We are a start-up selling months-long observation from one place in the sky, and our first customers are waiting for data.
We need a solar-electric, high-altitude unmanned glider that carries their instruments.

1. Build two a year. The first must fly with a customer within 12 months.
2. Hold station between 17 and 20 km for three months, against 25 m/s of wind, with sprints to 40 m/s.
3. Carry 25 kg of payload. It bolts down with four M6 screws at 160 x 300 mm, and takes 250 W at 28 V and CAN through an eight-pole bayonet plug.
4. Use no more than 9 kW for propulsion in level flight at 18 km, and get through 11 hours of darkness on stored energy. Our ground supplies are 100 V DC.
5. Take off at no more than 700 kg.
6. Work in air from -60 to +50 °C.
7. Fit assembled through an 85 m hangar door. Shipped parts should fit a 40 ft container, 12.0 x 2.3 x 2.2 m inside the door.
8. Use an ordinary paved runway with a ground crew, and survive a 3 g landing.
9. The crew must be able to stop all propulsion from any one place where they work beside the aircraft.
10. Payload, batteries and electronics must come out without cutting the covering.
11. No single failed power supply may cost us control.
12. Without solar cells, batteries and payload, an aircraft should cost us under €300,000. Tooling made only for it should stay under €40,000.
13. The builder is a light-aircraft firm with metal, wood, plastics, composites and electronics shops, and the usual subcontractors for castings, forgings, mouldings and treatments.

## Design

**Energy sets the size**

Level flight may take 9 kW, and payload, avionics and heaters add about 0.6 kW. A day therefore needs 9.6 x 24 = 230 kWh. The wing carries about 115 m² of thin-film cells at 25%. At 10 kWh/m² of sun a day they yield 115 x 0.25 x 10 = 288 kWh, which leaves something for charging losses.

The wing has about 142 m² of area, a chord of 2.19 m that tapers toward the tips, and a span of 73.9 m. More span would cut drag further, but this leaves 5.5 m a side at the hangar door.

Fourteen 7.9 kWh packs hold 110.6 kWh and weigh 315 kg. They dominate the layout.

**Three fuselages under one bowed wing**

With one fuselage, about 500 kg would hang at the centre. Half of it, 250 kg x 9.81 x 16 m, bends the wing with 39 kN m. I hang three fuselages instead, at the centre and 21.27 m along each wing, with five packs in each outer one and four beside the payload. The largest moment is then about 6 kN m, at the outer pods: 900 N of net lift acting 7 m further out.

Seventeen straight sections form the bow, so the spar's tubes stay straight.

**A truss spar from stock tube**

The wing is about 300 mm thick. A round spar of 270 mm with the same metal as my four chords would have a 0.45 mm wall. It would wrinkle at about 140 MPa even if perfect, and level flight asks for 233 MPa.

The spar is therefore a truss of 25 mm square 7075 tube, 300 mm wide and 250 mm deep between centres, and shallower toward the tips. The lower chords at the outer pods have 0.8 mm walls: 6 kN m / 250 mm / 2 / 77.4 mm² = 155 MPa, or 465 MPa at 3 g against a yield of 503. That is 8% to spare on an estimated moment, so they need 1.2 mm walls too: 315 MPa. The 1.2 mm upper chords carry 36 kN each at 3 g and, by Johnson's formula for stout columns, buckle at about 41 kN between nodes 395 mm apart.

Carbon tube would be lighter. But one bent 6061 bar makes a whole run of diagonals, whereas carbon needs each bar cut and joined. At two aircraft a year and this price, I drew aluminium, but its weight breaks the 700 kg limit.

Sections join with milled lugs and 8 mm shoulder screws. A lug's tongue keeps 170 mm² beside its hole, so the tube remains the weaker section.

**Ribs and covering without moulds**

The 91 ribs are laser-cut plywood, 4 mm thick, threaded over the spar and bonded. The upper skin and nose are 1.5 mm foam sheet bent warm over forms; the underside is 0.025 mm PET film. Sawn spruce strips back the seams and trailing edges. Moulded shells would need long tools for several section shapes, which the tooling limit rules out.

**Six slow propellers**

Two propellers with the same disc area would be 3.8 m across, and losing one would halve the thrust. Six of 2.2 m leave five. They are routed from spruce; blade moulds for both hands would serve only six of each a year.

Each needs about 16 N m at 800 rpm: 6 x 16 x 83.8 rad/s = 8.0 kW at the shafts, or 9 kW with losses. The motor gives 25 N m continuously and 40 at peak. A geared motor could be smaller, but its oil would have to work at -60 °C, so the drive is direct. Thrust is only about 36 N a propeller, small for the 25 mm bore front bearing. Each nacelle, about 12 kg, hangs 1.3 m ahead of its strut's root. At 3 g that is 460 N m, which bends the 50 x 0.9 mm strut to about 270 MPa of 503.

Housing, shield, shaft and hub are turned, cowl and spinner are spun, and the air scoop is printed in nylon powder.

**Tails that move whole**

Ailerons would break up the solar array and need long control runs. Instead each fuselage has an all-moving fin and tailplane. The tailplanes pitch the aircraft, and the outer two, opposed, twist the wing for roll.

A fin at full travel in cruise makes about 5.5 m² x 55 Pa x 1.2 = 363 N. It pivots at its quarter chord. The servo's 20 N m, through a 30 mm crank and a 52 mm horn, becomes 34 N m. That holds the fin until the air force moves 94 mm behind the pivot; the 55 N m peak covers 150 mm. At 45 m/s, half travel adds about an eighth to this force and to the air loads of spar and boom (1.5² / 2 = 1.13). Where the force acts near the stall must be tested. The linkage gains leverage toward both ends of travel. The tailplane gets 30 N m for about 160 N.

The 70 x 0.8 mm fin spar sees about 120 MPa of 503 where it leaves the joiner tube inside its root. The surfaces turn in large, thin ball bearings. The boom is weakest a quarter of the way along: there fin, tailplane and weight together put about 10 kN into one longeron, which buckles at about 15 kN between nodes.

**Landing without wheels**

Three retracting undercarriages would cost mass for months of flight. The aircraft leaves from a dolly and lands on three PET skids under foam pads, and on polyethylene feet under the fins. Blades park level. At 3 g, shared equally, each skid takes 7.9 kN. I estimate that the plywood keel box buckles near 15 kN, still to be tested.

**Wiring that parts where the airframe parts**

A 100 V supply links the pods. Each pod has two 600 W converters to 28 V, either of which carries it. Radio and satellite link sit in different pods. An arming plug under each nose opens its own contactor and, through a stop wire, the other two.

Cables run in clips through the ribs. Connectors sit at the wing joints, boom roots, struts and fin halves. Frameless motors, servos, bearings, packs, cells and avionics are bought.

**Assembly and service**

Trusses are bonded first, then ribs are threaded on. Sections are pinned from the centre outward, and fuselages and drives are hung. Skins, joint tapes and pod sides follow; propellers go on last.

Packs, payload and each pod's electronics ride on a drawer. It comes out forward once the nose cap, the hatch, the drawer's plugs and four screws are undone. Five packs weigh 112 kg, so it has sling holes. Taped film covers open the joints.

**Against the brief**

- Two a year, first flight in 12 months: to be tested. Nothing waits for a production mould.
- Three months at 17 to 20 km: to be tested. At 10 kWh/m² of sun, 288 kWh cover the day's 230, but the night's sum doesn't close yet.
- Wind of 25 m/s and 40 m/s sprints: designed for 30 and 45 m/s, to be tested. At top speed the fins may use only half their travel. I put fin flutter above 75 m/s, also to be tested.
- Payload: met for the M6 pattern, 160 x 300 mm, and for 250 W, CAN and plug: 8.9 A over three 5 A contacts a pole, and two for CAN. For 25 kg, the drawer's 1.5 mm floor must be worked out at 3 g.
- 9 kW: to be tested. At my estimated mass it needs a lift-to-drag ratio of about 37.
- Eleven hours of darkness: missed in level flight, with 99.5 / 9.6 = 10.4 hours. Descending from 20 to 17 km should add about an hour, to be tested. At 700 kg new packs would last: 9 x (700/805)^1.5 = 7.3 kW, and 99.5 / 7.9 = 12.6 hours. Whether those 13% to spare outlast 90 nights of ageing must be tested.
- 100 V ground supply: missed. The aircraft's bus is 100 V, but it still lacks a ground socket. Each pod needs a fused, shrouded one ahead of its contactor, so that a stop still cuts the motors. Packs of 100 V nominal take more than that to fill, so a charger on the ground must step the supply up.
- 700 kg: missed. I estimate about 805 kg, the price of aluminium and plywood. The spar's chords and the booms' longerons must change to carbon tube of the same section, which at 1.6 against 2.8 g/cm³ saves about 40 of their 94 kg; the bent lacing stays. Another 65 kg, and whatever the other changes add, must come out of pods, ribs and drives; whether it can, the price, and the balance with lighter booms must be worked out. The carbon's bonds to aluminium must be tested at -60 °C.
- -60 to +50 °C: to be tested. Packs and boards have heaters.
- Hangar: met, 73.9 of 85 m.
- Container: missed for the three wing sections with bonded-on pods, about 4 m wide and over 5 m long. Plain sections fit at 5.1 x 2.19 x 0.3 m, and so do booms at 11.4 m. The pods must be bolted to their braces to ship apart from the wing, with taped covers in the pods' sides and openings in the wing's film above them. Whether the frames' 4 mm plywood bears these bolts at full fin travel must be tested.
- Runway and 3 g landing: to be tested. The built-in bow holds the outer pods about 1.2 m higher, so the middle skid may land first and take more than its share. All of it would be 23.7 kN, so the share must be worked out, and the keels thickened if it nears 15 kN. I estimate as little as 40 mm between spinners and runway during the slide, and about 20 mm under the air scoops.
- Stopping all propulsion: to be tested at the three noses. Missed at the tails and wing tips, which have no plug. Each of these five places needs one, in series with the nearest arming plug. The tips stand about 5 m up and the outer noses' plugs 2.4 m, so every plug out of reach needs a pull cord that comes off before take-off. A loose contact in any of the eight would stop all six motors in flight, so they must be tested in cold and vibration.
- Access: met for everything on the drawer, whose 260 mm packs pass a 270 mm opening, with a hoist when it is full; for motor controllers, behind screwed spinners and cowls; and for tail boards and servos, under taped film. Missed for the two radio antennas in the belly and the middle wing section's junction box, which lie behind bonded skins. The antennas need taped covers in the belly, and the box one under the wing. To be tested for the four antennas glued under the pods' roofs.
- Failed supply: met for any one converter: the other's 600 W cover the middle pod's 250 for payload, 224 for the tail and 61 for the rest, with 65 left for the contactor's coil. A failed power board would lose one tail of three and its pod's two motors; control on the rest is to be tested.
- Price and tooling: not costed; both must be, from quotes, before release. Stock tube, laser-cut sheet, bent lacing, wooden forms and routed propellers serve both.

**Still to be drawn**

The model below doesn't have the changes asked for above yet. All of them hold up its release.

design.py (build123d, millimetres) builds the pieces and their assembly, and ends with product, the parts list, where each made piece names the folder of its shop programs. Its other words: bodies: what moves as one, the first standing still; joins: how the copies of a body hold; joints: a tree, each at 0 in the pose drawn; flexible: thin and springy; loops: pins that close a linkage; cables: drawn only; order: each copy with the way it comes from, and how far; show: about six seconds of the product at work; yearly: how many are made in a year; spec: the ratings, loads, sizes and flows of such a product; drives: what moves each axis; tools: tool points with their payload; balances: it walks, flies, swims or balances. Part 1 of 5:

FILE: design.py
"""Odysseus: a solar high-altitude aircraft. One bowed wing, three fuselages, six propellers, three all-moving tails.

x runs along the span, y aft, z up."""
import math
from functools import cache
from typing import NamedTuple

from build123d import *


# ---------------------------------------------------------------- wing
BAY = 1005                                      # one solar panel, one rib
STATIONS = (2, 6, 10, 14, 18, 22, 27, 32, 37)   # section joints, in bays from the centre
DIHEDRAL = (0, 1.25, 2.5, 3.75, 5, 6.25, 8.2, 9.7, 10.2)  # the bow of flight is built into straight sections, and lift adds to it
TAPER_FROM, TIP, TIP_SCALE = 22, 37, 0.38
FIRST_TAPER = STATIONS.index(TAPER_FROM) + 1
INCIDENCE = 2.7
WING_ARCS = ((60, 40), (45, 45), (60, 40), (250, 25), (750, 17), (1750, 18), (3400, 10))  # radius, turn; from the nose's underside
WING_LIP, WING_FLAT, WING_NOSE_Y, EDGE_HEIGHT = 60, 8, -480, 3.2
NOSE_ARCS = 4                                   # these arcs belong to the leading-edge shell
BOND = 0.1                                      # glue line
SKIN_T, FILM_T, CELL_T, RIB_T = 1.5, 0.025, 0.3, 4
SKIN_INSET, END_RIB, SEAM = 5.5, 70, 50
# Lift compresses a rib's two diagonals beside the spar. They stand steep, near the plywood's cross grain, and their windows' round corners gusset them
RIB_STRUT_REACH, RIB_GUSSET_R, WINDOW_R = 115, 12, 4
PANEL_ZONES = ((22, -560, 1440), (30, -380, 970), (37, -215, 545))  # up to this bay: front and rear edge of the cells
TIP_CAP_T = 25
# Every skin is glued along its whole length: to a batten under each seam, and to a wedge at the trailing edge
BATTEN, BATTEN_PLAY, EDGE_STRIP_W, STRIP_INSET = (10, 2.5), 0.15, 15, 3
JUNCTION, JUNCTION_Y, RIBBON_Z = (44, 26, 35), 252, 22  # one a section
FILM_LAP, JOINT_OPENING, JOINT_OPENING_Y, COVER_LAP = 18, (60, 520), 80, 10
STRUT_OPENING, STRUT_OPENING_AT = (120, 160), (105, -220)                    # on both sides of each strut
HARNESS_SLOT, HARNESS_AT, GROMMET_T = (76, 22), (274, 42), 1.5
# The harness has a latched connector at every joint of the wing and at each boom's root, and a clip on the ribs between
CONNECTOR_L, CONNECTOR_NOSE, CONNECTOR_FOOT, CLIP_T, CLIP_RIM = 24, 8, 40, 2, 3
TAPE_W, TAPE_T, RIBBON_HOLE, TIP_LIGHT = 40, 0.1, 8, (24, 4)                 # the light's diameter, and how far its lens stands out
# Spar: a four-chord truss of square tube, as deep as the section allows. Level flight bends it with 6 kN m at the outer pods;
# no chord yields, or buckles between its nodes, under 3 times its load of level flight
CHORD, SPAR_Y, SPAR_PLAY, RIB_CAP, PLATE_CAP = 25, (-100, 200), 0.15, 14, 22
LOWER_Z, UPPER_Z = (20, 20), (270, 75)          # at the root and at the tip
WALLS = {"Heavy": 1.2, "Light": 0.8, "Tip": 0.5}
LIGHT, HEAVY = (8, 0.6, 24), (10, 1, 30)        # lacing: square tube, wall, bend radius
# Each section's lower chords, upper chords, lacing, and diagonals a face
SPAR = (("Light", "Heavy", HEAVY, 20), ("Light", "Heavy", HEAVY, 20), ("Light", "Light", LIGHT, 18), ("Light", "Light", LIGHT, 18), ("Light", "Heavy", LIGHT, 18),
        ("Light", "Heavy", HEAVY, 20), ("Light", "Heavy", HEAVY, 24), ("Light", "Light", LIGHT, 22), ("Tip", "Tip", LIGHT, 18))
LACE_INSET, LACE_MARGIN, LACE_GAP = 30, 2, 12
# Over each pod two braces turn the fin's yawing moment into the spar; their feet are lapped on gussets under both lower chords
BRACE, BRACE_REACH, BRACE_FOOT, BRACE_APEX, EAR_W, EAR_PLAY = (25, 1.2, 75), 765, 120, 66, 120, 0.1
GUSSET_W, GUSSET_Y, GUSSET_WINDOW = 220, (-190, 400), (150, 230)
SPAR_FLOOR_L, FLOOR_T, FLOOR_HOLE, FLOOR_HOLE_AT = 1560, 3, 96, (60, 287)
# Lugs are milled from square bar. The spigot's flats clock it in the tube; it is bonded while pinned to its mate, so that the holes line up
LUG_REACH, LUG_TIP, LUG_ROOT, SPIGOT_L, SPIGOT_GLUE, SLOT_PLAY, LEAD_IN = 20, 13, 15, 50, 0.15, 0.2, 1


class Lug(NamedTuple):
    size: float
    wall: float     # of the tube that it is bonded into
    tongue: float
    pin: float
    bore: float     # that lightens the spigot


# ---------------------------------------------------------------- fuselage; y from the spar, z from the boom's middle
FUSELAGE_S, FUSELAGE_DROP = 21270, 315
TRUSS, LONGERON, LONGERON_WALL = 310, 20, 0.9   # truss and frames
HALF, INNER = TRUSS / 2, TRUSS / 2 - LONGERON
AXIS = HALF - LONGERON / 2
POD_FRONTS, BOOM_ROOT, BOOM_END = {-1: -3180, 1: -3145}, 2230, 12990  # the lower and the upper longerons' front; the pins that hold the boom
POD_END, BOOM_START = BOOM_ROOT - LUG_REACH, BOOM_ROOT + LUG_REACH
BOOM_BAY, BOOM_LACE_INSET, BOOM_FILM_FROM, HEAD_HOLE = (BOOM_END - BOOM_START) / 2, 12, BOOM_START + 14, 12
# Diagonals a face. With the tail's weight and both its surfaces at full travel, no longeron buckles under 1.5 times its load
FRONT_DIAGONALS, REAR_DIAGONALS, BOOM_DIAGONALS = 13, 14, {"Boom lacing": 16, "Boom middle lacing": 12, "Boom rear lacing": 10, "Tail lacing": 8}
NODE_FLAT, NODE_PLATE, NODE_PLATE_TOP, FRAME_PLAY = 50, (110, 56, 1), 151, 0.15
SPLICE, SPLICE_WALL, SPLICE_L = 18, 1.5, 160
POSTS, POST_SCREWS, POST_BORE, SADDLE_T, SHIM_T = (-230, 370), (40, 110), (15, 145), 3, 1
POD_HALF, POD_NOSE, POD_TAIL, NOSE_FRAME_T = 165, -3120, 2200, 6
BELLY = ((POD_TAIL, -POD_HALF - 4), (1250, -500), (-1300, -500), (POD_NOSE, -205))
BELLY_RADII = (1500, 5000)
PYLON_FRONT, PYLON_BACK, PYLON_LAP, PYLON_GAP = -282, 1440, 10, 3
PYLON_MIDDLE, HATCH_FRAMES, FRAME_HOLE, FRAME_RIMS, BELLY_FRAME_T = 470, (-1600, -900), 90, (58, 26), 8  # rims: beside a frame's window, and over and under it
BRACE_FRAME = 2 * PYLON_MIDDLE - PYLON_FRONT
FRAMES = {"Fore frame": -2100, "Hatch frame": HATCH_FRAMES[0], "Belly frame": HATCH_FRAMES[1], "Pylon front frame": PYLON_FRONT,
          "Pylon middle frame": PYLON_MIDDLE, "Skid frame": 950, "Brace frame": BRACE_FRAME, "Pylon rear frame": PYLON_BACK - RIB_T,
          "Tail frame": POD_TAIL - RIB_T}
HATCH_BLOCK, HATCH_SCREW_INSET, HATCH_T = (POD_HALF - INNER, 24, POD_HALF - HALF), 20, 2
NOSE_SIZE, NOSE_CORNER, NOSE_COLLAR, NOSE_WALL, NOSE_DRAFT = (334, 374), 8, 30, 1.5, 3
NOSE_ROWS = ((70, 323, 366, 20), (115, 314, 359, 38), (160, 291, 349, 56), (200, 253, 335, 65),
             (235, 191, 313, 67), (258, 122, 286, 48), (270, 50, 250, 20))  # ahead of the frame, width, height, corner
NOSE_BLOCK_L, NOSE_BLOCK_T, NOSE_SCREW_Z, NOSE_PILOT, NOSE_HOLE = 24, 12, 12, 2.3, 3.4
# The aircraft leaves from a dolly and lands with its blades parked level, on the skids and the fins' feet. Each skid is a bow on a pad of resilient foam,
# Between the keels a duct leads air from an inlet in the belly to the solar tracker's fins, and it leaves by an outlet at the pod's tail
SKID_W, SKID_T, SKID_PROUD, SKID_RAKE, SKID_RAMP, SKID_BENDS, SKID_LAP, SKID_INSET = 125, 3, 90, 3, 30, (120, 20), 40, 5  # raked as the ground lies
SOLE, SOLE_TENON, SOLE_TENONS, SKID_BOLT_PITCH, SKID_HOLE, PAD_T, PAD_NOSE = (150, 464, 9), 60, (-100, -360), 36, 6.4, 25, 25
DUCT_W, KEEL_T, KEEL_HOLE, KEEL_TAB, TENON_PLAY, MORTISE_PLAY = 124, 6, 150, 110, 0.1, 0.2
INLET_Y, OUTLET_Y, THROAT_L, THROAT_Z = (-1380, -1570), (1900, 1650), 100, -139
STRIP_FROM, STRIP_TO, STRIP_W, STRIP_GAP, STRIP_HOLE_Y = 2550, 10670, 144, 14, 2440
STATIC_PORT, STATIC_AT = (8, 40, 22), (-2220, 60)  # body, face and length; on both flat sides, where the pressure is that of the free air
BOOM_PLUG_Z = 100
# Equipment drawer
TRAY_W, TRAY_T, TRAY_END, TRAY_HOLE, TRAY_GRIP = 286, 1.5, -560, 6.6, (100, 25)
TRAY_WINDOWS = {"Autopilot": (200, 70), "Satellite terminal": (150, 140)}  # under these units
SIDE_FOOT, SIDE_H, SIDE_L, SLING_D, SLING_AT = 10, 40, 2550, 12, (330, 920)  # the sling holes from each end
TRAY_EAR_X, TRAY_SCREW_YS, ANCHOR_L, RUNNER_W, RUNNER_T = 158, (-3164, -3142), 56, 14, 1
RAIL, RAIL_PLAY = LIGHT[:2], 0.5
PACK, PACK_YS, PACK_HOLES = (260, 320, 235), (-2945, -2620, -2295, -1970, -1645), ((-105, -130), (105, 130))
TRACKER_Y = -1140                               # over a node of the truss's lower face, where the duct has room
UNITS = {"Contactor": ((250, 60, 70), (0, -1445)), "Converter": ((130, 90, 55), (67, -1325)), "Solar tracker": ((150, 220, 100), (0, TRACKER_Y)),
         "Master switch": ((50, 120, 60), (-105, TRACKER_Y)), "Autopilot": ((100, 120, 45), (-65, -830)), "Radio": ((100, 120, 35), (65, -830)),
         "Satellite terminal": ((200, 160, 50), (0, -660))}
SWITCH_ROW, SWITCH_PITCH, SWITCH_KNOB = -45, 13, (40, 18)
UNIT_HOLE_INSET, SOCKET_PITCH, TRACKER_ROWS = 12, 24, (-60, 60)
COOLING_FINS, FIN_PITCH, FIN_GAP, FIN_WALL = {"Converter": 25, "Solar tracker": 45, "Motor controller": 14}, 7, 5.5, 18  # their height under the case
POWER_BOARD, POWER_BOARD_POSTS, POWER_BOARD_Y, BOARD_T, BOARD_INSET, STANDOFF_L = (210, 90), (80, 24), -965, 1.6, 6, 8
POWER_SOCKETS = {"motor left": (-70, -37), "coil": (-52, -37), "arming": (-36, -37), "CAN left": (-16, -37), "CAN right": (2, -37), "packs": (22, -37),
                 "inlet left": (-86, -36), "inlet right": (50, -36), "motor right": (70, -37), "Solar tracker": (87, -37),
                 "Autopilot": (-54, 36), "probe": (-32, 36), "Satellite terminal": (-12, 36), "Radio": (8, 36), "payload": (29, 36), "tail": (51, 36), "light": (72, 36)}
NOSE_SOCKET_D, NOSE_SOCKET_Z, NOSE_SOCKET_ENDS = 22, 144, (12, 14)  # ahead of the nose frame's face, and behind it
GNSS, GNSS_AT = (50, 50, 8), (-90, -830)        # under the foam roof
PATCH, PATCH_Y = (70, 70, 8), -2865             # the satellite link's antenna: under the foam roof, far ahead of the wing and between two bars of the lacing
DIPOLES = {"Radio antenna": ((20, 70, 4), PYLON_FRONT), "Transponder antenna": ((20, 140, 4), FRAMES["Skid frame"])}  # on these frames, inside the foam belly
DIPOLE_AT = 120, -260
SOCKET_HEIGHT = 6
CARRIER, CARRIER_Y, CARRIER_SCREWS, PAYLOAD_HOLES = (220, 420, 8), -3060, ((-95, 10), (95, 10), (-95, 180), (95, 180)), (160, 300)
PAYLOAD_SOCKET, PAYLOAD_SOCKET_AT, PAYLOAD_PLUG_D = (36, 28, 28), (110, -2815), 20  # between the carrier and the first pack

# ---------------------------------------------------------------- propeller drive; z forward from the nacelle's seam, y up
MOTOR_OFFSET, NACELLE_AT = 3520, (-1575, -550)
STRUT_D, STRUT_WALL, STRUT_ANGLE, STRUT_EXIT, STRUT_ROOT_Y, STRUT_BOLTS, STRUT_END_Z = 50, 0.9, 23, -321, -140, (25, 145), -120
SLEEVE_D, SLEEVE_WALL, SLEEVE_L, STRUT_HOLE, MOTOR_PLATE_T, STRUT_PLAY = 48, 2, 170, 6.1, 2.5, 0.1
NACELLE_R, COWL_T, SPINNER_T = 219, 0.6, 1.2  # radius inside the shells
COWL_BAND, COWL_ANGLE, COWL_L, COWL_VENT, COWL_HOLE = 24, 18, 680, 20, 66
STRUT_COLLAR_L, STRUT_COLLAR_FROM = 120, 170     # foam that steadies the cowl on the strut, from the strut's lower end
# A scoop under the cowl rams air into it. A baffle closes the cowl's front, so that the air must pass the motor's vents and the controller's fins
# before it leaves by the spinner's slots. The scoop's thick sole is the shoe that meets the runway if a nacelle swings down
SCOOP_W, SCOOP_WALL, SCOOP_SOLE, SCOOP_FLANGE, SCOOP_PROUD, SCOOP_RAMP = 104, 2, 4, (10, 1.5), 26, 38
SCOOP_ZS, SCOOP_HOLE_Z = (-6, -100, -215), -125  # its mouth, its heel, and the end of its flange
BAFFLE_T, BAFFLE_PLAY, BAFFLE_LAP, FIN_WINDOW_H = 0.5, 0.5, 6, 18
STRUT_PLUG = (26, 2, 10, 20)                     # the connector in the strut's upper mouth: across; the flange's thickness; the lengths of socket and plug
SPINNER_RIM, SPINNER_BAND, SPINNER_R, SPINNER_INLET, BLADE_SLOT, BLADE_SLOT_Z = 4, 45, 185, 50, 110, 142
SPIDER_T, TAB_W, TAB_L, TAB_SCREW, TAB_PILOT, SHELL_HOLE = 2, 20, 16, 10.5, 2.3, 3.4
COWL_TABS, SPINNER_TABS = (45, 135, 225, 315), (22, 158, 202, 338)  # the spinner's tie its rim across the blades' slots
# Motor
STATOR_D, STATOR_BORE, STACK, STACK_FRONT, WINDING = 160, 130, 45, -22, 8
ROTOR_D, DRUM_D, DRUM_HOLE, DRUM_CIRCLE = 128.4, 116, 32, 74
RING_GLUE, RING_LAND, RING_KEY, RING_KEY_DEPTH = 0.25, 4, (4, 4, 20), 2.5  # the elastic glue line takes up the drum's 0.05 of shrinkage in the cold
HOUSING_D, FIN_D, HOUSING_FRONT, HOUSING_FLOOR, HOUSING_BACK, BOSS_D, BOSS_BACK = 166, 180, -8, -79, -86.5, 34, -97
FLANGE_T, GROOVE_W, GROOVE_PITCH, GROOVES, SHIELD_CIRCLE, VENT_D, VENT_CIRCLE = 10, 6, 8, 7, 171, 25, 112
SHIELD_FRONT, SHIELD_SPIGOT, SHIELD_BOSS_D, SHIELD_LIP, SHIELD_LIP_D = -4, 3, 56, 3, 41
BEARINGS = {"6005": (25, 47, 12, 32), "6902": (15, 28, 7, 19.2), "6809": (45, 58, 7, 49), "6815": (75, 95, 10, 81)}  # bore, outside, width, inner ring
FRONT_BEARING, REAR_BEARING = BEARINGS["6005"], BEARINGS["6902"]
SEAT_PLAY, JOURNAL_GRIP = 0.03, 0.01            # aluminium shrinks on the outer rings in the cold; the journals are a light press
SPRING_T, ENCODER_D, ENCODER_T = 1.5, 23, 6
SHAFT_BACK, SHAFT_FRONT, SHAFT_D, SHAFT_COLLAR, REAR_COLLAR, KEY, KEY_Z, KEY_DEPTH = -88, 54, 20, 31, 19, (6, 6, 28), 30, 3.5
HUB_D, HUB_FRONT, HUB_FLANGE_D, HUB_FLANGE_T, HUB_FACE, PROP_CIRCLE, CRUSH_T = 30, 55, 80, 10, 43.5, 60, 3
MOUNT_HOLES = [(x, y) for x in (-14, 14) for y in (-48, 48)]  # four M5 on a circle of 100
BRACKET_T, CONTROLLER, CONTROLLER_Y = 2.5, (120, 64, 40), -134
PROP_BOSS, PROP_SLEEVE, BLADE_ANGLES, HUB_WASHER_T = 96, (10, 2), {-1: 90, 1: 112}, 5
STUB_L, STUB_WALL, STUB_PLAY, STUB_HOLE = 90, 1.5, 0.1, 25
BLADE = ((0, 112, 108, 0, 4, 0), (60, 106, 100, 5, 3.4, 0.03), (125, 92, 70, 28, 2.6, 0.12), (200, 88, 42, 49, 2.3, 0.28), (300, 97, 27, 52, 2.3, 0.4),
         (400, 108, 21, 48, 2.3, 0.45), (500, 120, 18, 44, 2.3, 0.45), (600, 132, 16, 39.5, 2.3, 0.45), (700, 139, 15, 35.5, 2.3, 0.45),
         (800, 137, 14, 32.5, 2.3, 0.45), (900, 123, 12, 29.5, 2.3, 0.45), (1000, 95, 10, 27, 2.3, 0.45), (1060, 67, 8, 26, 2.3, 0.45),
         (1100, 40, 6, 25, 2.3, 0.45))  # radius, chord, thickness, pitch angle, fullness, teardrop

# ---------------------------------------------------------------- tail
FIN_Y, FIN_ROW, ROWS_ABOVE, ROWS_BELOW, FIN_RANGE = 13590, 520, 6, 2, 20
FIN_TOP, FIN_BOTTOM = (ROWS_ABOVE + 0.5) * FIN_ROW, -(ROWS_BELOW + 0.5) * FIN_ROW
TAIL_ARCS, TAIL_FLAT, TAIL_NOSE_Y, TAIL_SKIN_T = ((14, 110), (100, 20), (550, 10), (2750, 9.5)), 4, -300, 1.5
FIN_CELLS, NOTCH_Y = (-160, 875), 82
TAIL_EDGE, TAIL_RIB_T, CLOSING_RIB_T = (25, 11), 3, 2  # the wedge's front and rear, from the trailing edge
TAIL_VENT_D, TAIL_VENT_Y = 8, 300               # in the closing ribs: each half of a surface breathes and drains through it
# The fin's spar ends in a foot of polyethylene, which wears and is changed; it keeps the skins off the runway up to 7 degrees of flare
FOOT_DROP, FOOT_STUB, FOOT_SPIGOT, FOOT_CHAMFER, FOOT_PIN, FOOT_PLAY = 70, 26, 28, 15, 14, 0.9
# The fin parts under its middle row of cells, where a connector mates as it is put on
FIN_SPLIT, SPLIT_PLUG_Y, LEAD_PLUG = 3, 400, (18, 1.5, 16, 18)  # across; the flange's thickness; the lengths of socket and plug
TAILPLANE_Y, TAILPLANE_Z, TAILPLANE_SCALE, TAILPLANE_ROOT, TAILPLANE_TIP, TAILPLANE_BAYS, TAILPLANE_RANGE = 12340, -440, 0.6, 84, 1900, 3, 15


class Pivot(NamedTuple):
    spar: float
    bearing: str
    arm: float      # of the horn
    stop: float     # radius of the stop pin's slot
    swing: float
    gap: float      # between the plates that carry its bearings
    overlap: float  # of each spar on the joiner


# Pivots and their drives, sized for full travel at cruising speed and half of it at top speed
# Each half of a surface slides on to a joiner with its own bearing, and one pin holds it there
DECK_FRONT, DECK_END_R, CHEEK_T, HANGER_HALF, HANGER_GAP, HANGER_TAB = 12260, 66, 1.5, 38, 70, 50
FIN_PIVOT, TAILPLANE_PIVOT = Pivot(70, "6815", 52, 68, FIN_RANGE, TRUSS, 180), Pivot(40, "6809", 45, 50, TAILPLANE_RANGE, HANGER_GAP, 120)
PIVOT_WALL, PLATE_T, JOINER_PLAY, JOINER_WALL, SPAR_PIN, SPAR_PIN_AT = 0.8, 1.5, 0.2, 1.1, 6, 26  # the pin's place is measured from the bearing cup
HANGER_WEB_L, END_WINDOW, HAND_HOLES = 266, 230, ((-500, 150), (-320, 110), (-175, 96))
CUP_WALL, CUP_FLANGE, CUP_FLANGE_T, CUP_LIP, COLLAR_SHOULDER, BALL_TRACK = 3, 6, 2.5, 2, 8, 1.5
SERVO, SERVO_AXIS, SERVO_SQUARE, LINK, CRANK, CRANK_HUB, ARM_Z, ARM_T = (64, 130, 32), 32, 12, 340, 30, 28, 35, 8
SERVO_RATED, SERVO_PEAK, SERVO_SPEED = 20, 32, 40
# Two rails stiffen the lower deck beside the fin's servo, so that it can't rock and let the fin flutter
SERVO_RAIL, SERVO_RAIL_L, SERVO_RAIL_X, SERVO_RAIL_GAP = HEAVY[:2], 450, 47, 3  # the gap is to the boom's end frame
SERVO_HOLES = [(x, y - LINK) for x in (-25, 25) for y in (24, -90)]
HORN_WALL, HORN_GLUE, HORN_LEAD_IN, STOP_D, STOP_HOLE, STOP_L, OVERTRAVEL = 7, 0.15, 0.5, 8, 7.97, 45, 2
ROD_END, ROD_BALL, ROD_D, ROD_WALL, ROD_GAP = (20, 9, 36), 12.7, 10, 2.5, 22
LINK_SCREW, LINK_WASHERS, WASHER_T = (6, 20), (12, 18), 1.6  # the screw clamps the ball between a seat washer and one that keeps the eye on
TAIL_BOARD, TAIL_BOARD_Y, END_PANEL, DECK_HOLE = (80, 110), 13050, (490, 290), (-30, -85)
TAIL_SOCKETS = {"inlet": (0, -46), "fin": (15, 46), "tailplane": (-15, 46)}

BOTTOM = (Align.CENTER, Align.CENTER, Align.MIN)
FLIP = Rot(0, 180, 0)


def sin(a):
    return math.sin(math.radians(a))


def cos(a):
    return math.cos(math.radians(a))


def tan(a):
    return math.tan(math.radians(a))


def heading(a):
    return Vector(cos(a), sin(a))


def circle_of(d, count, start=0):
    return [(d / 2 * cos(start + 360 * i / count), d / 2 * sin(start + 360 * i / count)) for i in range(count)]


def corners(w, h, y=0):
    return [(sx * w / 2, y + sy * h / 2) for sx in (-1, 1) for sy in (-1, 1)]


# ================================================================ contours
# A contour is a list of (point, heading). Between equal headings it is straight, between unequal ones an arc.
def run(nodes, length):
    point, h = nodes[-1]
    nodes.append((point + heading(h) * length, h))


def turn(nodes, radius, angle):
    """An arc to the right; a negative angle turns left."""
    point, h = nodes[-1]
    nodes.append((point + heading(h - angle / 2) * 2 * radius * sin(abs(angle) / 2), h - angle))


def rounded_path(points, radii):
    points = [Vector(p) for p in points]
    ways = [math.degrees(math.atan2((b - a).Y, (b - a).X)) for a, b in zip(points, points[1:])]
    nodes = [(points[0], ways[0])]
    for corner, radius, before, after in zip(points[1:], radii, ways, ways[1:]):
        angle = (before - after + 180) % 360 - 180
        run(nodes, (corner - nodes[-1][0]).length - radius * tan(abs(angle) / 2))
        turn(nodes, radius, angle)
    run(nodes, (points[-1] - nodes[-1][0]).length)
    return nodes


def beside(nodes, offset):
    """The contour moved to its left, which is the outside of every skin."""
    return [(point + heading(h + 90) * offset, h) for point, h in nodes]


def edges_of(nodes):
    return [Edge.make_line(p, q) if abs(g - h) < 1e-9 else Edge.make_tangent_arc(p, heading(g), q) for (p, g), (q, h) in zip(nodes, nodes[1:])]


def closed(nodes, *points):
    chain = [nodes[-1][0], *map(Vector, points), nodes[0][0]]
    return Face(Wire(edges_of(nodes) + [Edge.make_line(p, q) for p, q in zip(chain, chain[1:])]))


def band(nodes, thickness):
    outer = beside(nodes, thickness)
    return Face(Wire(edges_of(nodes) + edges_of(outer) + [Edge.make_line(nodes[i][0], outer[i][0]) for i in (0, -1)]))


def node_at(nodes, y, aft=True):
    """Index of the stretch that passes y while it runs aft (or forward), and the node there."""
    way = 1 if aft else -1
    i = next(i for i, (a, b) in enumerate(zip(nodes, nodes[1:])) if way * a[0].X <= way * y < way * b[0].X and way * cos(a[1]) > 0)
    (p, g), (q, h) = nodes[i:i + 2]
    if abs(g - h) < 1e-9:
        return i, (p + heading(g) * (y - p.X) / cos(g), g)
    radius = (q.X - p.X) / (sin(g) - sin(h))
    at = math.degrees(math.asin(sin(g) - (y - p.X) / radius))
    at = at if aft else g + (360 - at - g) % 360 - 180
    return i, (Vector(y, p.Y + radius * (cos(at) - cos(g))), at)


def height(nodes, y, aft=True):
    return node_at(nodes, y, aft)[1][0].Y


def between(nodes, start, end):
    (i, first), (j, last) = (node_at(nodes, y, start < end) for y in (start, end))
    return [first, *nodes[i + 1:j + 1], last]


def seam(nodes, i):
    """The middle of the flat that follows node i, and its heading."""
    return (nodes[i][0] + nodes[i + 1][0]) / 2, nodes[i][1]


def parted(nodes, i):
    """The contour before and after a glued butt seam in that flat."""
    middle, h = seam(nodes, i)
    return [*nodes[:i + 1], (middle - heading(h) * BOND / 2, h)], [(middle + heading(h) * BOND / 2, h), *nodes[i + 1:]]


def wing_foil(scale=1, radii=1):
    """The ribs' outline from the nose's underside over the top. A tapered skin is rolled with the radii of its narrow end."""
    nodes, rest = [(Vector(WING_NOSE_Y * scale, 0), 180)], WING_LIP * scale
    for radius, angle in WING_ARCS:
        spare = (scale - radii) * radius * tan(angle / 2)
        run(nodes, rest + spare)
        turn(nodes, radius * radii, angle)
        rest = spare + WING_FLAT * scale
    run(nodes, (EDGE_HEIGHT - nodes[-1][0].Y) / sin(nodes[-1][1]))
    return nodes


def tail_foil(scale=1):
    """A symmetric section, from one trailing edge round the nose to the other."""
    (nose_r, nose_angle), *arcs = TAIL_ARCS
    side = [(Vector(TAIL_NOSE_Y * scale, 0), 90)]
    turn(side, nose_r * scale, nose_angle / 2)
    for radius, angle in arcs:
        run(side, TAIL_FLAT * scale)
        turn(side, radius * scale, angle)
    run(side, -side[-1][0].Y / sin(side[-1][1]))
    return [(Vector(p.X, -p.Y), 180 - h) for p, h in side[:0:-1]] + side[1:]


def windows(nodes, bar, radius=WINDOW_R):
    """The triangular openings of a truss through these nodes."""
    faces = []
    for a, b, c in zip(*([Vector(p) for p in nodes[i:]] for i in range(3))):
        sides = (b - c).length, (a - c).length, (a - b).length
        middle = (a * sides[0] + b * sides[1] + c * sides[2]) / sum(sides)
        inradius = (b - a).cross(c - a).length / sum(sides)
        if inradius > bar / 2 + radius + 1:
            points = [middle + (p - middle) * (1 - bar / 2 / inradius) for p in (a, b, c)]
            face = Face(Wire.make_polygon(points[::1 if (b - a).cross(c - a).Z > 0 else -1]))
            faces.append(face.fillet_2d(radius, face.vertices()))
    return faces


def skin(root, tip, thickness, x0, x1):
    """A sheet on the outside of a contour, which runs from root at x0 to tip at x1."""
    with BuildPart() as part:
        if tip is None:
            extrude(Plane.YZ.offset(x0) * band(root, thickness), amount=x1 - x0, dir=(1, 0, 0))
        else:
            loft([Plane.YZ.offset(x0) * band(root, thickness), Plane.YZ.offset(x1) * band(tip, thickness)], ruled=True)
    return part.part


def handed(shape, side, plane=Plane.YZ):
    if side > 0:
        return shape
    with BuildPart() as part:
        add(shape)
        mirror(about=plane, mode=Mode.REPLACE)
    return part.part


@cache
def sheet(w, h, t):
    with BuildPart() as part:
        Box(w, h, t, align=BOTTOM)
    return part.part


@cache
def strip(section, length):
    """Along z, about its middle."""
    with BuildPart() as part:
        with BuildSketch():
            Polygon(*section, align=None)
        extrude(amount=length / 2, both=True)
    return part.part


BATTEN_SECTION = tuple((way * BATTEN[0] / 2, y) for way, y in ((1, 0), (-1, 0), (-1, -BATTEN[1]), (1, -BATTEN[1])))


def batten_notch(point, h):
    return Pos(point) * Rot(0, 0, h) * Face.make_rect(BATTEN[0] + 2 * BATTEN_PLAY, 2 * (BATTEN[1] + BOND))


def tube(d, wall, length, holes=(), hole_d=0):
    """Along z from 0, with cross holes along x."""
    with BuildPart() as part:
        with BuildSketch():
            Circle(d / 2)
            Circle(d / 2 - wall, mode=Mode.SUBTRACT)
        extrude(amount=length)
        for z in holes:
            with Locations(Pos(0, 0, z) * Rot(0, 90, 0)):
                Cylinder(hole_d / 2, 2 * d, mode=Mode.SUBTRACT)
    return part.part


def square_tube(size, wall, length):
    with BuildPart() as part:
        with BuildSketch():
            Rectangle(size, size)
            Rectangle(size - 2 * wall, size - 2 * wall, mode=Mode.SUBTRACT)
        extrude(amount=length)
    return part.part


def turned(profile, broken=(), size=0.5):
    """A half section (radius, z) about z; the corners listed in broken are chamfered."""
    with BuildPart() as part:
        with BuildSketch(Plane.XZ) as section:
            with BuildLine():
                Polyline(profile, close=True)
            make_face()
            if broken:
                chamfer([v for v in section.vertices() if any(math.dist((v.X, v.Y), profile[i]) < 1e-6 for i in broken)], size)
        revolve(axis=Axis.Z)
    return part.part


def holes(points, d, z0, z1):
    return [Solid.make_cylinder(d / 2, z1 - z0, Plane((x, y, z0))) for x, y in points]


def lapped_path(length, count, near, far, lace, face):
    """A zigzag that lies on the flat sides of two tubes, whose middles are at these (start, end) heights. It begins on the near one.
    Each bend, and each end, reaches across the tube's whole face."""
    size, _, radius = lace
    first, centres = math.copysign(1, near[0] - far[0]), []
    for i in range(count + 1):
        (start, end), out, r = far if i % 2 else near, first * (-1) ** i, radius if 0 < i < count else 0
        reach = (face - size) / 2 - (LACE_MARGIN + r if r else 0)
        centres.append((Vector(length * i / count, start + (end - start) * i / count + out * reach), out * r))
    nodes = []
    for (p, before), (q, after) in zip(centres, centres[1:]):
        h = math.degrees(math.atan2((q - p).Y, (q - p).X) + math.asin((after - before) / (q - p).length))
        if nodes:
            turn(nodes, radius, nodes[-1][1] - h)
        else:
            nodes.append((p, h))
        run(nodes, math.sqrt((q - p).length ** 2 - (after - before) ** 2))
    return nodes


def butted_path(length, count, reach, lace, flat):
    """A zigzag between two tubes, with a flat against them at each node."""
    pitch = (length - flat) / count
    return rounded_path([(i * pitch + x, reach if i % 2 else -reach) for i in range(count + 1) for x in (0, flat)], [lace[2]] * 2 * count)


def lacing(path, lace):
    """One bent square tube makes the diagonals of a truss face."""
    outside, wall = lace[:2]
    with BuildPart() as part:
        for size, mode in ((outside, Mode.ADD), (outside - 2 * wall, Mode.SUBTRACT)):
            extrude(Pos(0, 0, -size / 2) * band(beside(path, -size / 2), size), amount=size, dir=(0, 0, 1), mode=mode)
    return part.part


# ================================================================ wing
# Section n counts from the centre. Its origin is in its middle, under the spar, on the ribs' underside; x points outboard.
def bays(n):
    return (STATIONS[n - 1] if n else -STATIONS[0]), STATIONS[n]


def half_length(n):
    return (bays(n)[1] - bays(n)[0]) * BAY / 2


def middle_s(n):
    return sum(bays(n)) * BAY / 2


def taper(n, x):
    """0 on the parallel wing, 1 at the tip."""
    return (middle_s(n) + x - TAPER_FROM * BAY) / ((TIP - TAPER_FROM) * BAY) if n >= FIRST_TAPER else 0


def foil_at(n, x):
    return wing_foil(*(1 - (1 - TIP_SCALE) * taper(n, at) for at in (x, half_length(n))))


def chord_z(n, x, level):
    return level[0] + (level[1] - level[0]) * taper(n, x)


def is_tip(n):
    return STATIONS[n] == TIP


def jointed_ends(n):
    return (-1,) if is_tip(n) else (-1, 1)


def pin_points(n, level):
    """Where a chord's line meets the planes that halve the kinks at both ends: (x, z)."""
    kinks = DIHEDRAL[n] - DIHEDRAL[n - 1] if n else DIHEDRAL[1], 0 if is_tip(n) else DIHEDRAL[n + 1] - DIHEDRAL[n]
    ends = [(way * half_length(n), chord_z(n, way * half_length(n), level)) for way in (-1, 1)]
    return [(x - math.copysign(z * tan(kink / 2), x), z) for (x, z), kink in zip(ends, kinks)]


def chord_length(n, level):
    """Between the lugs' shoulders, less a glue line at each end. The parallel sections share their lower chords, which differ by a tenth."""
    n = max(n, FIRST_TAPER - 1) if level == LOWER_Z else n
    return round(math.dist(*pin_points(n, level)) - (LUG_REACH + 1 if is_tip(n) else 2 * (LUG_REACH + BOND)), 1)


def chord_weight(n, level):
    return SPAR[n][level == UPPER_Z]


def pod_xs(n):
    return [local_x(s) for s in (0, FUSELAGE_S) if section_of(s) == n]


def rib_xs(n):
    """One rib a bay; the nearest stands over the pod's middle."""
    half = half_length(n)
    xs = [END_RIB - half, *(BAY * i - half for i in range(1, bays(n)[1] - bays(n)[0])), half - (RIB_T / 2 if is_tip(n) else END_RIB)]
    return [next((pod for pod in pod_xs(n) if abs(pod - x) < BAY / 2), x) for x in xs]


def skin_ends(n):
    return SKIN_INSET - half_length(n), half_length(n) - (0 if is_tip(n) else SKIN_INSET)


def section_of(s):
    return next(n for n, station in enumerate(STATIONS) if s < station * BAY)


def local_x(s):
    return s - middle_s(section_of(s))


MOTOR_S = (MOTOR_OFFSET, FUSELAGE_S - MOTOR_OFFSET, FUSELAGE_S + MOTOR_OFFSET)
PLATE_X, SADDLE_X = (STRUT_D + MOTOR_PLATE_T) / 2 + STRUT_PLAY, HALF + SHIM_T + SADDLE_T / 2
TAPER_PLATES = [MOTOR_S[-1] + hand * PLATE_X for hand in (-1, 1)]
WING_HEIGHT = FUSELAGE_DROP * cos(INCIDENCE) - FIN_BOTTOM + FOOT_DROP  # the middle fin's foot reaches the floor
FUSELAGE = Pos(0, 0, -FUSELAGE_DROP) * Rot(INCIDENCE, 0, 0)  # in the wing's frame


def in_wing(y, z):
    point = (FUSELAGE * Pos(0, y, z)).position
    return point.Y, point.Z


@cache
def make_chord(n, level):
    return square_tube(CHORD, WALLS[chord_weight(n, level)], chord_length(n, level))


def spar_lace(n):
    return SPAR[n][2]


def spar_lacing_path(n, upright, end=-1):
    """Half of a face, which one bar makes: from the section's inner (-1) or outer (1) end to its middle.
    A web begins on the upper chord, next to the pins that it holds in line."""
    first, last = half_length(n) - LACE_INSET, LACE_GAP / 2
    near, far = ([chord_z(n, end * x, level) if upright else y for x in (first, last)] for level, y in zip((UPPER_Z, LOWER_Z), SPAR_Y))
    return lapped_path(first - last, SPAR[n][3] // 2, near, far, spar_lace(n), CHORD)


@cache
def make_spar_lacing(n, upright, end=-1):
    return lacing(spar_lacing_path(n, upright, end), spar_lace(n))


def frame_y(y, z):
    """Where the plane across the pod at y passes the wing's height z."""
    return y / cos(INCIDENCE) - (z + FUSELAGE_DROP) * tan(INCIDENCE)


SPAR_WIDTH, SPAR_MIDDLE = SPAR_Y[1] - SPAR_Y[0], sum(SPAR_Y) / 2
SPAR_HALF = (SPAR_WIDTH + CHORD) / 2 + HEAVY[0] + 1  # over the webs, with room
BRACE_Z = LOWER_Z[0] - CHORD / 2
BRACE_TOP = BRACE_Z + BRACE[0]
EARS = {-1: PYLON_FRONT, 1: BRACE_FRAME}  # the frames that reach up to the braces, ahead of the spar and behind it


def brace_apex(way):
    return (frame_y(EARS[way], BRACE_TOP) if way > 0 else frame_y(EARS[way] + RIB_T, BRACE_Z)) - way * (BRACE[0] / 2 + EAR_PLAY)


def brace_path(way):
    foot = SPAR_MIDDLE + way * (SPAR_HALF + BRACE[0] / 2)
    half = [(BRACE_APEX, brace_apex(way)), (BRACE_REACH - BRACE_FOOT, foot), (BRACE_REACH, foot)]
    return rounded_path([(-x, y) for x, y in half[::-1]] + half, [BRACE[2]] * 4)


@cache
def make_brace(way):
    return lacing(brace_path(way), BRACE)


@cache
def make_brace_gusset():
    with BuildPart() as part:
        with BuildSketch():
            with Locations((0, sum(GUSSET_Y) / 2)):
                RectangleRounded(GUSSET_W, GUSSET_Y[1] - GUSSET_Y[0], 12)
            with Locations((0, SPAR_MIDDLE)):
                RectangleRounded(*GUSSET_WINDOW, 30, mode=Mode.SUBTRACT)
        extrude(amount=FLOOR_T)
    return part.part


@cache
def make_spar_floor():
    """Closes the spar's lower face between the braces' feet."""
    return sheet(SPAR_FLOOR_L, SPAR_WIDTH - CHORD - 2 * BOND, FLOOR_T)


SPAR_LUGS = {weight: Lug(CHORD, wall, 10, 8, 20) for weight, wall in WALLS.items()}
BOOM_LUG = Lug(LONGERON, LONGERON_WALL, 8, 6, 15)
SPIGOT_END, SPIGOT_BORE_L = -LUG_REACH - SPIGOT_L, SPIGOT_L - 2


def spigot_size(lug):
    return lug.size - 2 * (lug.wall + SPIGOT_GLUE)


@cache
def make_lug(lug, fork):
    """Bonded into a tube's end against its shoulder; the pin passes along x at the origin."""
    half = (lug.tongue + SLOT_PLAY * fork) / 2
    with BuildPart() as part:
        with BuildSketch(Plane.XY.offset(-LUG_REACH)):
            Rectangle(lug.size, lug.size)
        extrude(amount=LUG_REACH + LUG_TIP)
        with BuildSketch(Plane.XY.offset(-LUG_ROOT)):
            if fork:
                Rectangle(2 * half, lug.size)
            else:
                with GridLocations(2 * half + lug.size, 0, 2, 1):
                    Rectangle(lug.size, lug.size)
        extrude(amount=LUG_ROOT + LUG_TIP, mode=Mode.SUBTRACT)
        chamfer([edge for edge in part.edges().group_by(Axis.Z)[-1].filter_by(Axis.Y) if abs(edge.center().X) < half + BOND], LEAD_IN)
        with BuildSketch(Plane.XY.offset(SPIGOT_END)):
            Rectangle(spigot_size(lug), spigot_size(lug))
        extrude(amount=SPIGOT_L)
        chamfer(part.edges().group_by(Axis.Z)[0], LEAD_IN / 2)
        with Locations((0, 0, SPIGOT_END)):
            Cylinder(lug.bore / 2, SPIGOT_BORE_L, align=BOTTOM, mode=Mode.SUBTRACT)
        Cylinder(lug.pin / 2, 2 * lug.size, rotation=(0, 90, 0), mode=Mode.SUBTRACT)
    return part.part


def spar_opening(n, x, cap):
    """Seats on two faces of each chord, and clears the lacing."""
    low, high = chord_z(n, x, LOWER_Z), chord_z(n, x, UPPER_Z)
    depth = high - low + CHORD + 2 * SPAR_PLAY
    with BuildSketch() as opening:
        with Locations((SPAR_MIDDLE, (low + high) / 2)):
            Rectangle(2 * SPAR_HALF, depth)
            with GridLocations(0, depth, 1, 2):
                Rectangle(SPAR_WIDTH - CHORD - 2 * SPAR_PLAY, 2 * cap, mode=Mode.SUBTRACT)
    return opening.sketch


def wing_seam(foil):
    return seam(foil, 2 * NOSE_ARCS)


def wing_edge(foil):
    return Vector(foil[-1][0].X, 0), 0


@cache
def make_rib(n=0, i=0, over_pod=False):
    x = rib_xs(n)[i]
    foil = foil_at(n, x + RIB_T / 2)
    nose, edge = min(p.X for p, _ in foil), foil[-1][0].X
    bar = 14 - 4 * taper(n, x)
    last, tail = node_at(foil, edge - EDGE_STRIP_W - BOND)

    def truss(reach, steps):
        spar = SPAR_MIDDLE + math.copysign(SPAR_HALF + 8, reach)
        ys = [spar + (reach - spar) * f for f in steps]
        ys[2] = min(max(ys[2], spar - RIB_STRUT_REACH), spar + RIB_STRUT_REACH)
        nodes = [(y, height(foil, y) - bar / 2 if k % 2 else bar / 2) for k, y in enumerate(ys)]
        return windows(nodes[:3], bar, WINDOW_R if is_tip(n) else RIB_GUSSET_R) + windows(nodes[1:], bar)

    openings = truss(0.9 * nose, (0, 0, 0.35, 0.58, 0.9, 1)) + truss(0.87 * edge, (0, 0, 0.22, 0.4, 0.55, 0.68, 0.79, 0.9, 1))
    for way in EARS if over_pod else ():  # a notch for each brace and its frame's ear, with solid wood over it
        ends = brace_apex(way) - way * (BRACE[0] / 2 + BOND), frame_y(EARS[way] + RIB_T, 0) + 0.5 if way > 0 else frame_y(EARS[way], BRACE_TOP) - 0.5
        openings = [face for face in openings if not face.bounding_box().min.X - bar < brace_apex(way) < face.bounding_box().max.X + bar]
        openings.append(Pos(sum(ends) / 2, 0) * Face.make_rect(abs(ends[1] - ends[0]), 2 * (BRACE_TOP + BOND)))
    with BuildPart() as part:
        with BuildSketch():
            add(closed([*foil[:last + 1], tail], (tail[0].X, 0)))
            add(spar_opening(n, x, RIB_CAP), mode=Mode.SUBTRACT)
            add(batten_notch(*wing_seam(foil)), mode=Mode.SUBTRACT)
            add(openings, mode=Mode.SUBTRACT)
        extrude(amount=RIB_T)
    return part.part


def wing_skin_contours(n, which):
    """which: 0 the leading-edge shell, 1 the top skin."""
    root, tip = (beside(parted(foil_at(n, x), 2 * NOSE_ARCS)[which], BOND) for x in skin_ends(n))
    return root, tip if n >= FIRST_TAPER else None


@cache
def make_leading_edge(n=0, side=1):
    return handed(skin(*wing_skin_contours(n, 0), SKIN_T, *skin_ends(n)), side)


@cache
def make_top_skin(n=0, side=1):
    return handed(skin(*wing_skin_contours(n, 1), SKIN_T, *skin_ends(n)), side)


@cache
def make_wing_panel(bay=0, side=1):
    """A flexible GaAs module as it lies on the skin; its origin is in the middle of its bay."""
    n, x, reach = section_of((bay + 0.5) * BAY), local_x((bay + 0.5) * BAY), (BAY - SEAM) / 2
    front, rear = next(zone[1:] for zone in PANEL_ZONES if bay < zone[0])
    root, tip = (beside(foil_at(n, x + dx), SKIN_T + 2 * BOND) for dx in (-reach, reach))
    if n < FIRST_TAPER:
        return skin(between(root, front, rear), None, CELL_T, -reach, reach)
    with BuildPart() as part:
        add(skin(root[2 * NOSE_ARCS - 1:], tip[2 * NOSE_ARCS - 1:], CELL_T, -reach, reach))
        with Locations((0, (front + rear) / 2, 0)):
            Box(2 * BAY, rear - front, BAY, mode=Mode.INTERSECT)
    return handed(part.part, side)


EDGE_SECTION = ((0, 0), (0, EDGE_HEIGHT), (-EDGE_STRIP_W, EDGE_HEIGHT - EDGE_STRIP_W * tan(wing_foil()[-1][1])), (-EDGE_STRIP_W, 0))


def strip_ends(n, line):
    """Two points on a section's seam or trailing edge; line is wing_seam or wing_edge."""
    return [Vector(x, *tuple(line(foil_at(n, x))[0])[:2]) for x in skin_ends(n)]


def strip_length(n, line):
    root, tip = strip_ends(n, line)
    return round(2 * (half_length(n) - STRIP_INSET) / (tip - root).normalized().X)


def make_edge_strip(n=0):
    return strip(EDGE_SECTION, strip_length(n, wing_edge))


def make_wing_batten(n=0):
    return strip(BATTEN_SECTION, strip_length(n, wing_seam))


@cache
def make_wing_film(n):
    """The underside. Its front edge lies inside the leading-edge shell; it has ways for struts, pods and the harness, and to the bolts of joints and struts."""
    (x0, root), (x1, tip) = ((x, foil_at(n, x)) for x in (BOND - half_length(n), half_length(n) - BOND))
    with BuildPart() as part:
        with BuildSketch():
            Polygon((x0, root[0][0].X - FILM_LAP), (x1, tip[0][0].X - FILM_LAP), (x1, tip[-1][0].X), (x0, root[-1][0].X), align=None)
            with Locations(*((way * half_length(n), JOINT_OPENING_Y) for way in jointed_ends(n))):
                RectangleRounded(2 * JOINT_OPENING[0], JOINT_OPENING[1], 20, mode=Mode.SUBTRACT)
            for x in (local_x(s) for s in MOTOR_S if section_of(s) == n):
                with Locations((x, STRUT_EXIT)):
                    SlotOverall(STRUT_D / sin(STRUT_ANGLE) + 10, STRUT_D + 6, rotation=90, mode=Mode.SUBTRACT)
                with Locations((x, STRUT_OPENING_AT[1])), GridLocations(2 * STRUT_OPENING_AT[0], 0, 2, 1):
                    RectangleRounded(*STRUT_OPENING, 20, mode=Mode.SUBTRACT)
            for x in pod_xs(n):
                with Locations((x, sum(POSTS) / 2)), GridLocations(2 * SADDLE_X, 0, 2, 1):
                    SlotOverall(POSTS[1] - POSTS[0] + 80, SADDLE_T + 3, rotation=90, mode=Mode.SUBTRACT)
                with Locations((x, HARNESS_AT[0])):
                    RectangleRounded(220, 100, 20, mode=Mode.SUBTRACT)
                with Locations(*((x, frame_y(y + RIB_T / 2, 0)) for y in EARS.values())):
                    SlotOverall(EAR_W + 14, RIB_T + 6, mode=Mode.SUBTRACT)
        extrude(amount=FILM_T)
    return part.part


@cache
def make_joint_cover():
    """Held by peelable tape; it comes off for the bolts, the connector and the junction box"""
    return sheet(JOINT_OPENING[0] + COVER_LAP - BOND, JOINT_OPENING[1] + 2 * COVER_LAP, FILM_T)

@cache
def make_strut_cover():
    """Held by peelable tape; it comes off for the strut's bolts"""
    return sheet(*(size + 2 * COVER_LAP for size in STRUT_OPENING), FILM_T)


def ribbon_y(n):
    """Where the ribbon that links a section's modules runs along their rear edge."""
    return next(rear for end, _, rear in PANEL_ZONES if STATIONS[n] <= end) - 10


def outer_joint(n, side=1):
    """The plane that halves the kink at the outer end of section n, in that section's frame."""
    return Pos(side * half_length(n), 0, 0) * Rot(0, side * (DIHEDRAL[n] - DIHEDRAL[n + 1]) / 2, 0)


def next_section(n, side=1):
    joint = outer_joint(n, side)
    return joint * Rot(joint.orientation) * Pos(side * half_length(n + 1), 0, 0)


@cache
def make_joint_tape(n=1, side=1):
    """Seals the gap between the skins at the outer end of section n; its origin lies on the joint. The next section's ribbon passes the hole."""
    def across(k, x):
        return Plane.YZ.offset(x) * band(beside(foil_at(k, x), SKIN_T + 2 * BOND), TAPE_T)

    inner, outer = outer_joint(n).inverse(), outer_joint(n).inverse() * next_section(n)
    sections = [inner * across(n, half_length(n) - at) for at in (TAPE_W / 2, SKIN_INSET)] + [outer * across(n + 1, at - half_length(n + 1)) for at in (SKIN_INSET, TAPE_W / 2)]
    with BuildPart() as part:
        loft(sections, ruled=True)
        with Locations((0, ribbon_y(n + 1), 0)):
            Cylinder(RIBBON_HOLE / 2, BAY, mode=Mode.SUBTRACT)
    return handed(part.part, side)


TIP_LIGHT_AT = JUNCTION_Y, HARNESS_AT[1]


@cache
def make_tip_cap():
    foil = beside(wing_foil(TIP_SCALE, TIP_SCALE), SKIN_T + BOND)
    with BuildPart() as part:
        extrude(closed(foil, (foil[-1][0].X, foil[0][0].Y)), amount=TIP_CAP_T, dir=(0, 0, 1))
        with Locations(TIP_LIGHT_AT):
            Hole(TIP_LIGHT[0] / 2 + BOND)
    return part.part


def strut_point(along):
    """(y, z) in the wing's frame, measured from the strut's upper end."""
    y = STRUT_ROOT_Y - along * cos(STRUT_ANGLE)
    return y, (y - STRUT_EXIT) * tan(STRUT_ANGLE)


@cache
def make_motor_plate(s=0):
    """Two of these hold each strut to the spar; they are bonded with the strut bolted between them as the jig"""
    n, x = section_of(s), local_x(s)
    foil, front, post, rear = beside(foil_at(n, x), -2), -300, SPAR_MIDDLE - SPAR_HALF - 10, SPAR_MIDDLE + SPAR_HALF + 12
    with BuildPart() as part:
        with BuildSketch():
            add(closed(between(foil, front, rear), (rear, 1), (front, 1)))
            add(spar_opening(n, x, PLATE_CAP), mode=Mode.SUBTRACT)
            add(windows([(front + 6, 30), (front + 6, height(foil, front) - 6), (post, 105), (post, height(foil, post) - 6)], 16), mode=Mode.SUBTRACT)
            with Locations(*map(strut_point, STRUT_BOLTS)):
                Circle(STRUT_HOLE / 2, mode=Mode.SUBTRACT)
        extrude(amount=MOTOR_PLATE_T)
    return part.part


@cache
def make_saddle():
    """Two of these hang each fuselage on the spar"""
    foil, (front, rear) = beside(wing_foil(), -2), POSTS
    knee, foot = HALF + 10, POST_SCREWS[0] - 18
    keel, shoulders = in_wing((front + rear) / 2 - 20, foot + 10), (SPAR_MIDDLE - SPAR_HALF - 16, SPAR_MIDDLE + SPAR_HALF + 16)
    harness = HARNESS_AT[0] + HARNESS_SLOT[0] / 2 + 22, HARNESS_AT[1]
    with BuildPart() as part:
        with BuildSketch():
            add(closed(between(foil, *shoulders), harness, in_wing(rear + 18, knee), in_wing(rear + 18, foot), in_wing(front - 18, foot), in_wing(front - 18, knee)))
            add(spar_opening(0, 0, PLATE_CAP), mode=Mode.SUBTRACT)
            tops = (shoulders[0], -5), (shoulders[1], -5)
            for y, top in zip((front + 18, rear - 18), tops):
                add(windows([in_wing(y, foot + 10), in_wing(y, knee), keel, top], 22, 6), mode=Mode.SUBTRACT)
            add(windows([tops[0], keel, tops[1]], 22, 6), mode=Mode.SUBTRACT)
            add(windows([(shoulders[1] - 8, 235), (shoulders[1] - 8, 62), (harness[0] - 14, 62)], 16, 6), mode=Mode.SUBTRACT)
            with Locations(HARNESS_AT):
                SlotOverall(*(size + 2 * (GROMMET_T + BOND) for size in HARNESS_SLOT), mode=Mode.SUBTRACT)
            with Locations(*(in_wing(y, z) for y in POSTS for z in POST_SCREWS)):
                Circle(4.5, mode=Mode.SUBTRACT)
        extrude(amount=SADDLE_T)
    return part.part


@cache
def make_saddle_shim():
    """The fuselage goes up between its saddles with this much room a side; each shim is then cut from the sheet that fills its gap"""
    with BuildPart() as part:
        with BuildSketch():
            with Locations((0, sum(POST_SCREWS) / 2)):
                RectangleRounded(LONGERON, POST_SCREWS[1] - POST_SCREWS[0] + 36, 3)
            with Locations(*((0, z) for z in POST_SCREWS)):
                Circle(4.5, mode=Mode.SUBTRACT)
        extrude(amount=SHIM_T)
    return part.part


# ================================================================ fuselage
@cache
def make_pod_longeron(level):
    """The lower ones reach further ahead, and take the drawer's screws."""
    with BuildPart() as part:
        add(square_tube(LONGERON, LONGERON_WALL, POD_END - POD_FRONTS[level]))
        if level < 0:
            with Locations(*(Pos(0, -LONGERON / 2, y - POD_FRONTS[level]) * Rot(90, 0, 0) for y in TRAY_SCREW_YS)):
                Cylinder(TRAY_HOLE / 2, 4 * LONGERON_WALL, mode=Mode.SUBTRACT)
    return part.part


@cache
def make_drawer_anchor():
    """Bonded into a lower longeron's front end"""
    with BuildPart() as part:
        Box(SPLICE, SPLICE, ANCHOR_L, align=BOTTOM)
        with Locations(*(Pos(0, 0, y - POD_FRONTS[-1]) * Rot(90, 0, 0) for y in TRAY_SCREW_YS)):
            Cylinder(3, SPLICE, mode=Mode.SUBTRACT)  # M6
    return part.part


@cache
def make_boom_longeron():
    return square_tube(LONGERON, LONGERON_WALL, BOOM_BAY)


@cache
def make_splice():
    return square_tube(SPLICE, SPLICE_WALL, SPLICE_L)


# Beside the drawer the lacing lies between the longerons; behind it, it is lapped on their inner sides
BUTTED = "Pod front lacing"
TRUSS_BAYS = {BUTTED: (POD_NOSE + 15, POSTS[0] - 25, FRONT_DIAGONALS, HEAVY), "Pod rear lacing": (POSTS[0] + 16, POD_TAIL - 10, REAR_DIAGONALS, HEAVY),
              **{name: (BOOM_START + i * BOOM_BAY / 2 + BOOM_LACE_INSET, BOOM_START + (i + 1) * BOOM_BAY / 2 - BOOM_LACE_INSET, count, LIGHT)
                 for i, (name, count) in enumerate(BOOM_DIAGONALS.items())}}  # from, to, diagonals, tube


def truss_lacing_path(name):
    start, end, count, lace = TRUSS_BAYS[name]
    if name == BUTTED:
        return butted_path(end - start, count, INNER - lace[0] / 2 - BOND, lace, NODE_FLAT)
    return lapped_path(end - start, count, (-AXIS, -AXIS), (AXIS, AXIS), lace, LONGERON)


@cache
def make_truss_lacing(name):
    return lacing(truss_lacing_path(name), TRUSS_BAYS[name][3])


@cache
def make_node_plate():
    """Bonded over longeron and lacing at each node of the sides that carry the packs"""
    with BuildPart() as part:
        with BuildSketch():
            RectangleRounded(*NODE_PLATE[:2], 8)
        extrude(amount=NODE_PLATE[2])
    return part.part


RAIL_FRONT = TRUSS_BAYS[BUTTED][0]


@cache
def make_drawer_rail():
    """Holds the drawer's side down."""
    return square_tube(*RAIL, TRAY_END - RAIL_FRONT)


@cache
def make_post():
    with BuildPart() as part:
        Box(LONGERON, LONGERON, 2 * INNER)
        with Locations(*(Pos(0, 0, z) * Rot(0, 90, 0) for z in POST_SCREWS)):
            Cylinder(4, LONGERON, mode=Mode.SUBTRACT)  # M8
        with Locations((0, 0, -INNER)):
            Cylinder(POST_BORE[0] / 2, POST_BORE[1], align=BOTTOM, mode=Mode.SUBTRACT)  # for lightness
    return part.part


def belly():
    return rounded_path(BELLY, BELLY_RADII)


def belly_z(y):
    return max(height(belly(), at, aft=False) for at in (y + 0.01, y + RIB_T)) + 0.05


def pylon_top(y):
    return FUSELAGE_DROP / cos(INCIDENCE) - y * tan(INCIDENCE) - PYLON_GAP


def frame_t(y):
    """The frame behind the keels takes three quarters of a landing."""
    return BELLY_FRAME_T if y == HATCH_FRAMES[1] else RIB_T


KEEL_X = (DUCT_W + KEEL_T) / 2


@cache
def make_frame(name):
    """Threaded over the truss; it carries the pod's skins"""
    y = FRAMES[name]
    low, high = belly_z(y), HALF if name == "Skid frame" else pylon_top(y + RIB_T) if PYLON_FRONT <= y < PYLON_BACK else POD_HALF
    with BuildPart() as part:
        with BuildSketch():
            with Locations((0, (low + high) / 2)):
                Rectangle(2 * POD_HALF, high - low)
            Rectangle(TRUSS + 2 * FRAME_PLAY, TRUSS + 2 * FRAME_PLAY, mode=Mode.SUBTRACT)
            if y < POSTS[0]:  # these pass over the node plates
                Rectangle(TRUSS + 2 * (NODE_PLATE[2] + 0.5), 2 * NODE_PLATE_TOP + 2, mode=Mode.SUBTRACT)
            with Locations((0, (low - HALF) / 2)):
                if y in HATCH_FRAMES:
                    Circle(FRAME_HOLE / 2, mode=Mode.SUBTRACT)
                elif -HALF - low > FRAME_HOLE + 2 * FRAME_RIMS[1]:
                    RectangleRounded(2 * (POD_HALF - FRAME_RIMS[0]), -HALF - low - 2 * FRAME_RIMS[1], 30, mode=Mode.SUBTRACT)
            if y in HATCH_FRAMES:  # housings for the keels
                with Locations((0, low)), GridLocations(2 * KEEL_X, 0, 2, 1):
                    Rectangle(KEEL_T + 2 * TENON_PLAY, 2 * KEEL_TAB, mode=Mode.SUBTRACT)
            if y in EARS.values():
                with Locations((0, high)):
                    Rectangle(EAR_W, 2 * (PYLON_GAP + BRACE_TOP - 1))
            if y == PYLON_MIDDLE:
                with Locations((0, (POD_HALF + high) / 2)):
                    RectangleRounded(TRUSS - 16, high - POD_HALF - 30, 15, mode=Mode.SUBTRACT)
        extrude(amount=frame_t(y))
    return part.part


PYLON_BAY = PYLON_MIDDLE - PYLON_FRONT


@cache
def make_pylon_floor():
    """Two of these close the truss's top between the frames that the braces hold; the harness passes the holes"""
    with BuildPart() as part:
        Box(TRUSS - 0.4, PYLON_BAY - RIB_T - BOND, FLOOR_T, align=BOTTOM)
        with BuildSketch():
            with Locations((0, FLOOR_HOLE_AT[1] - (PYLON_FRONT + RIB_T + PYLON_MIDDLE) / 2)), GridLocations(2 * FLOOR_HOLE_AT[0], 0, 2, 1):
                RectangleRounded(FLOOR_HOLE, FLOOR_HOLE, 20)
        extrude(amount=FLOOR_T, mode=Mode.SUBTRACT)
    return part.part
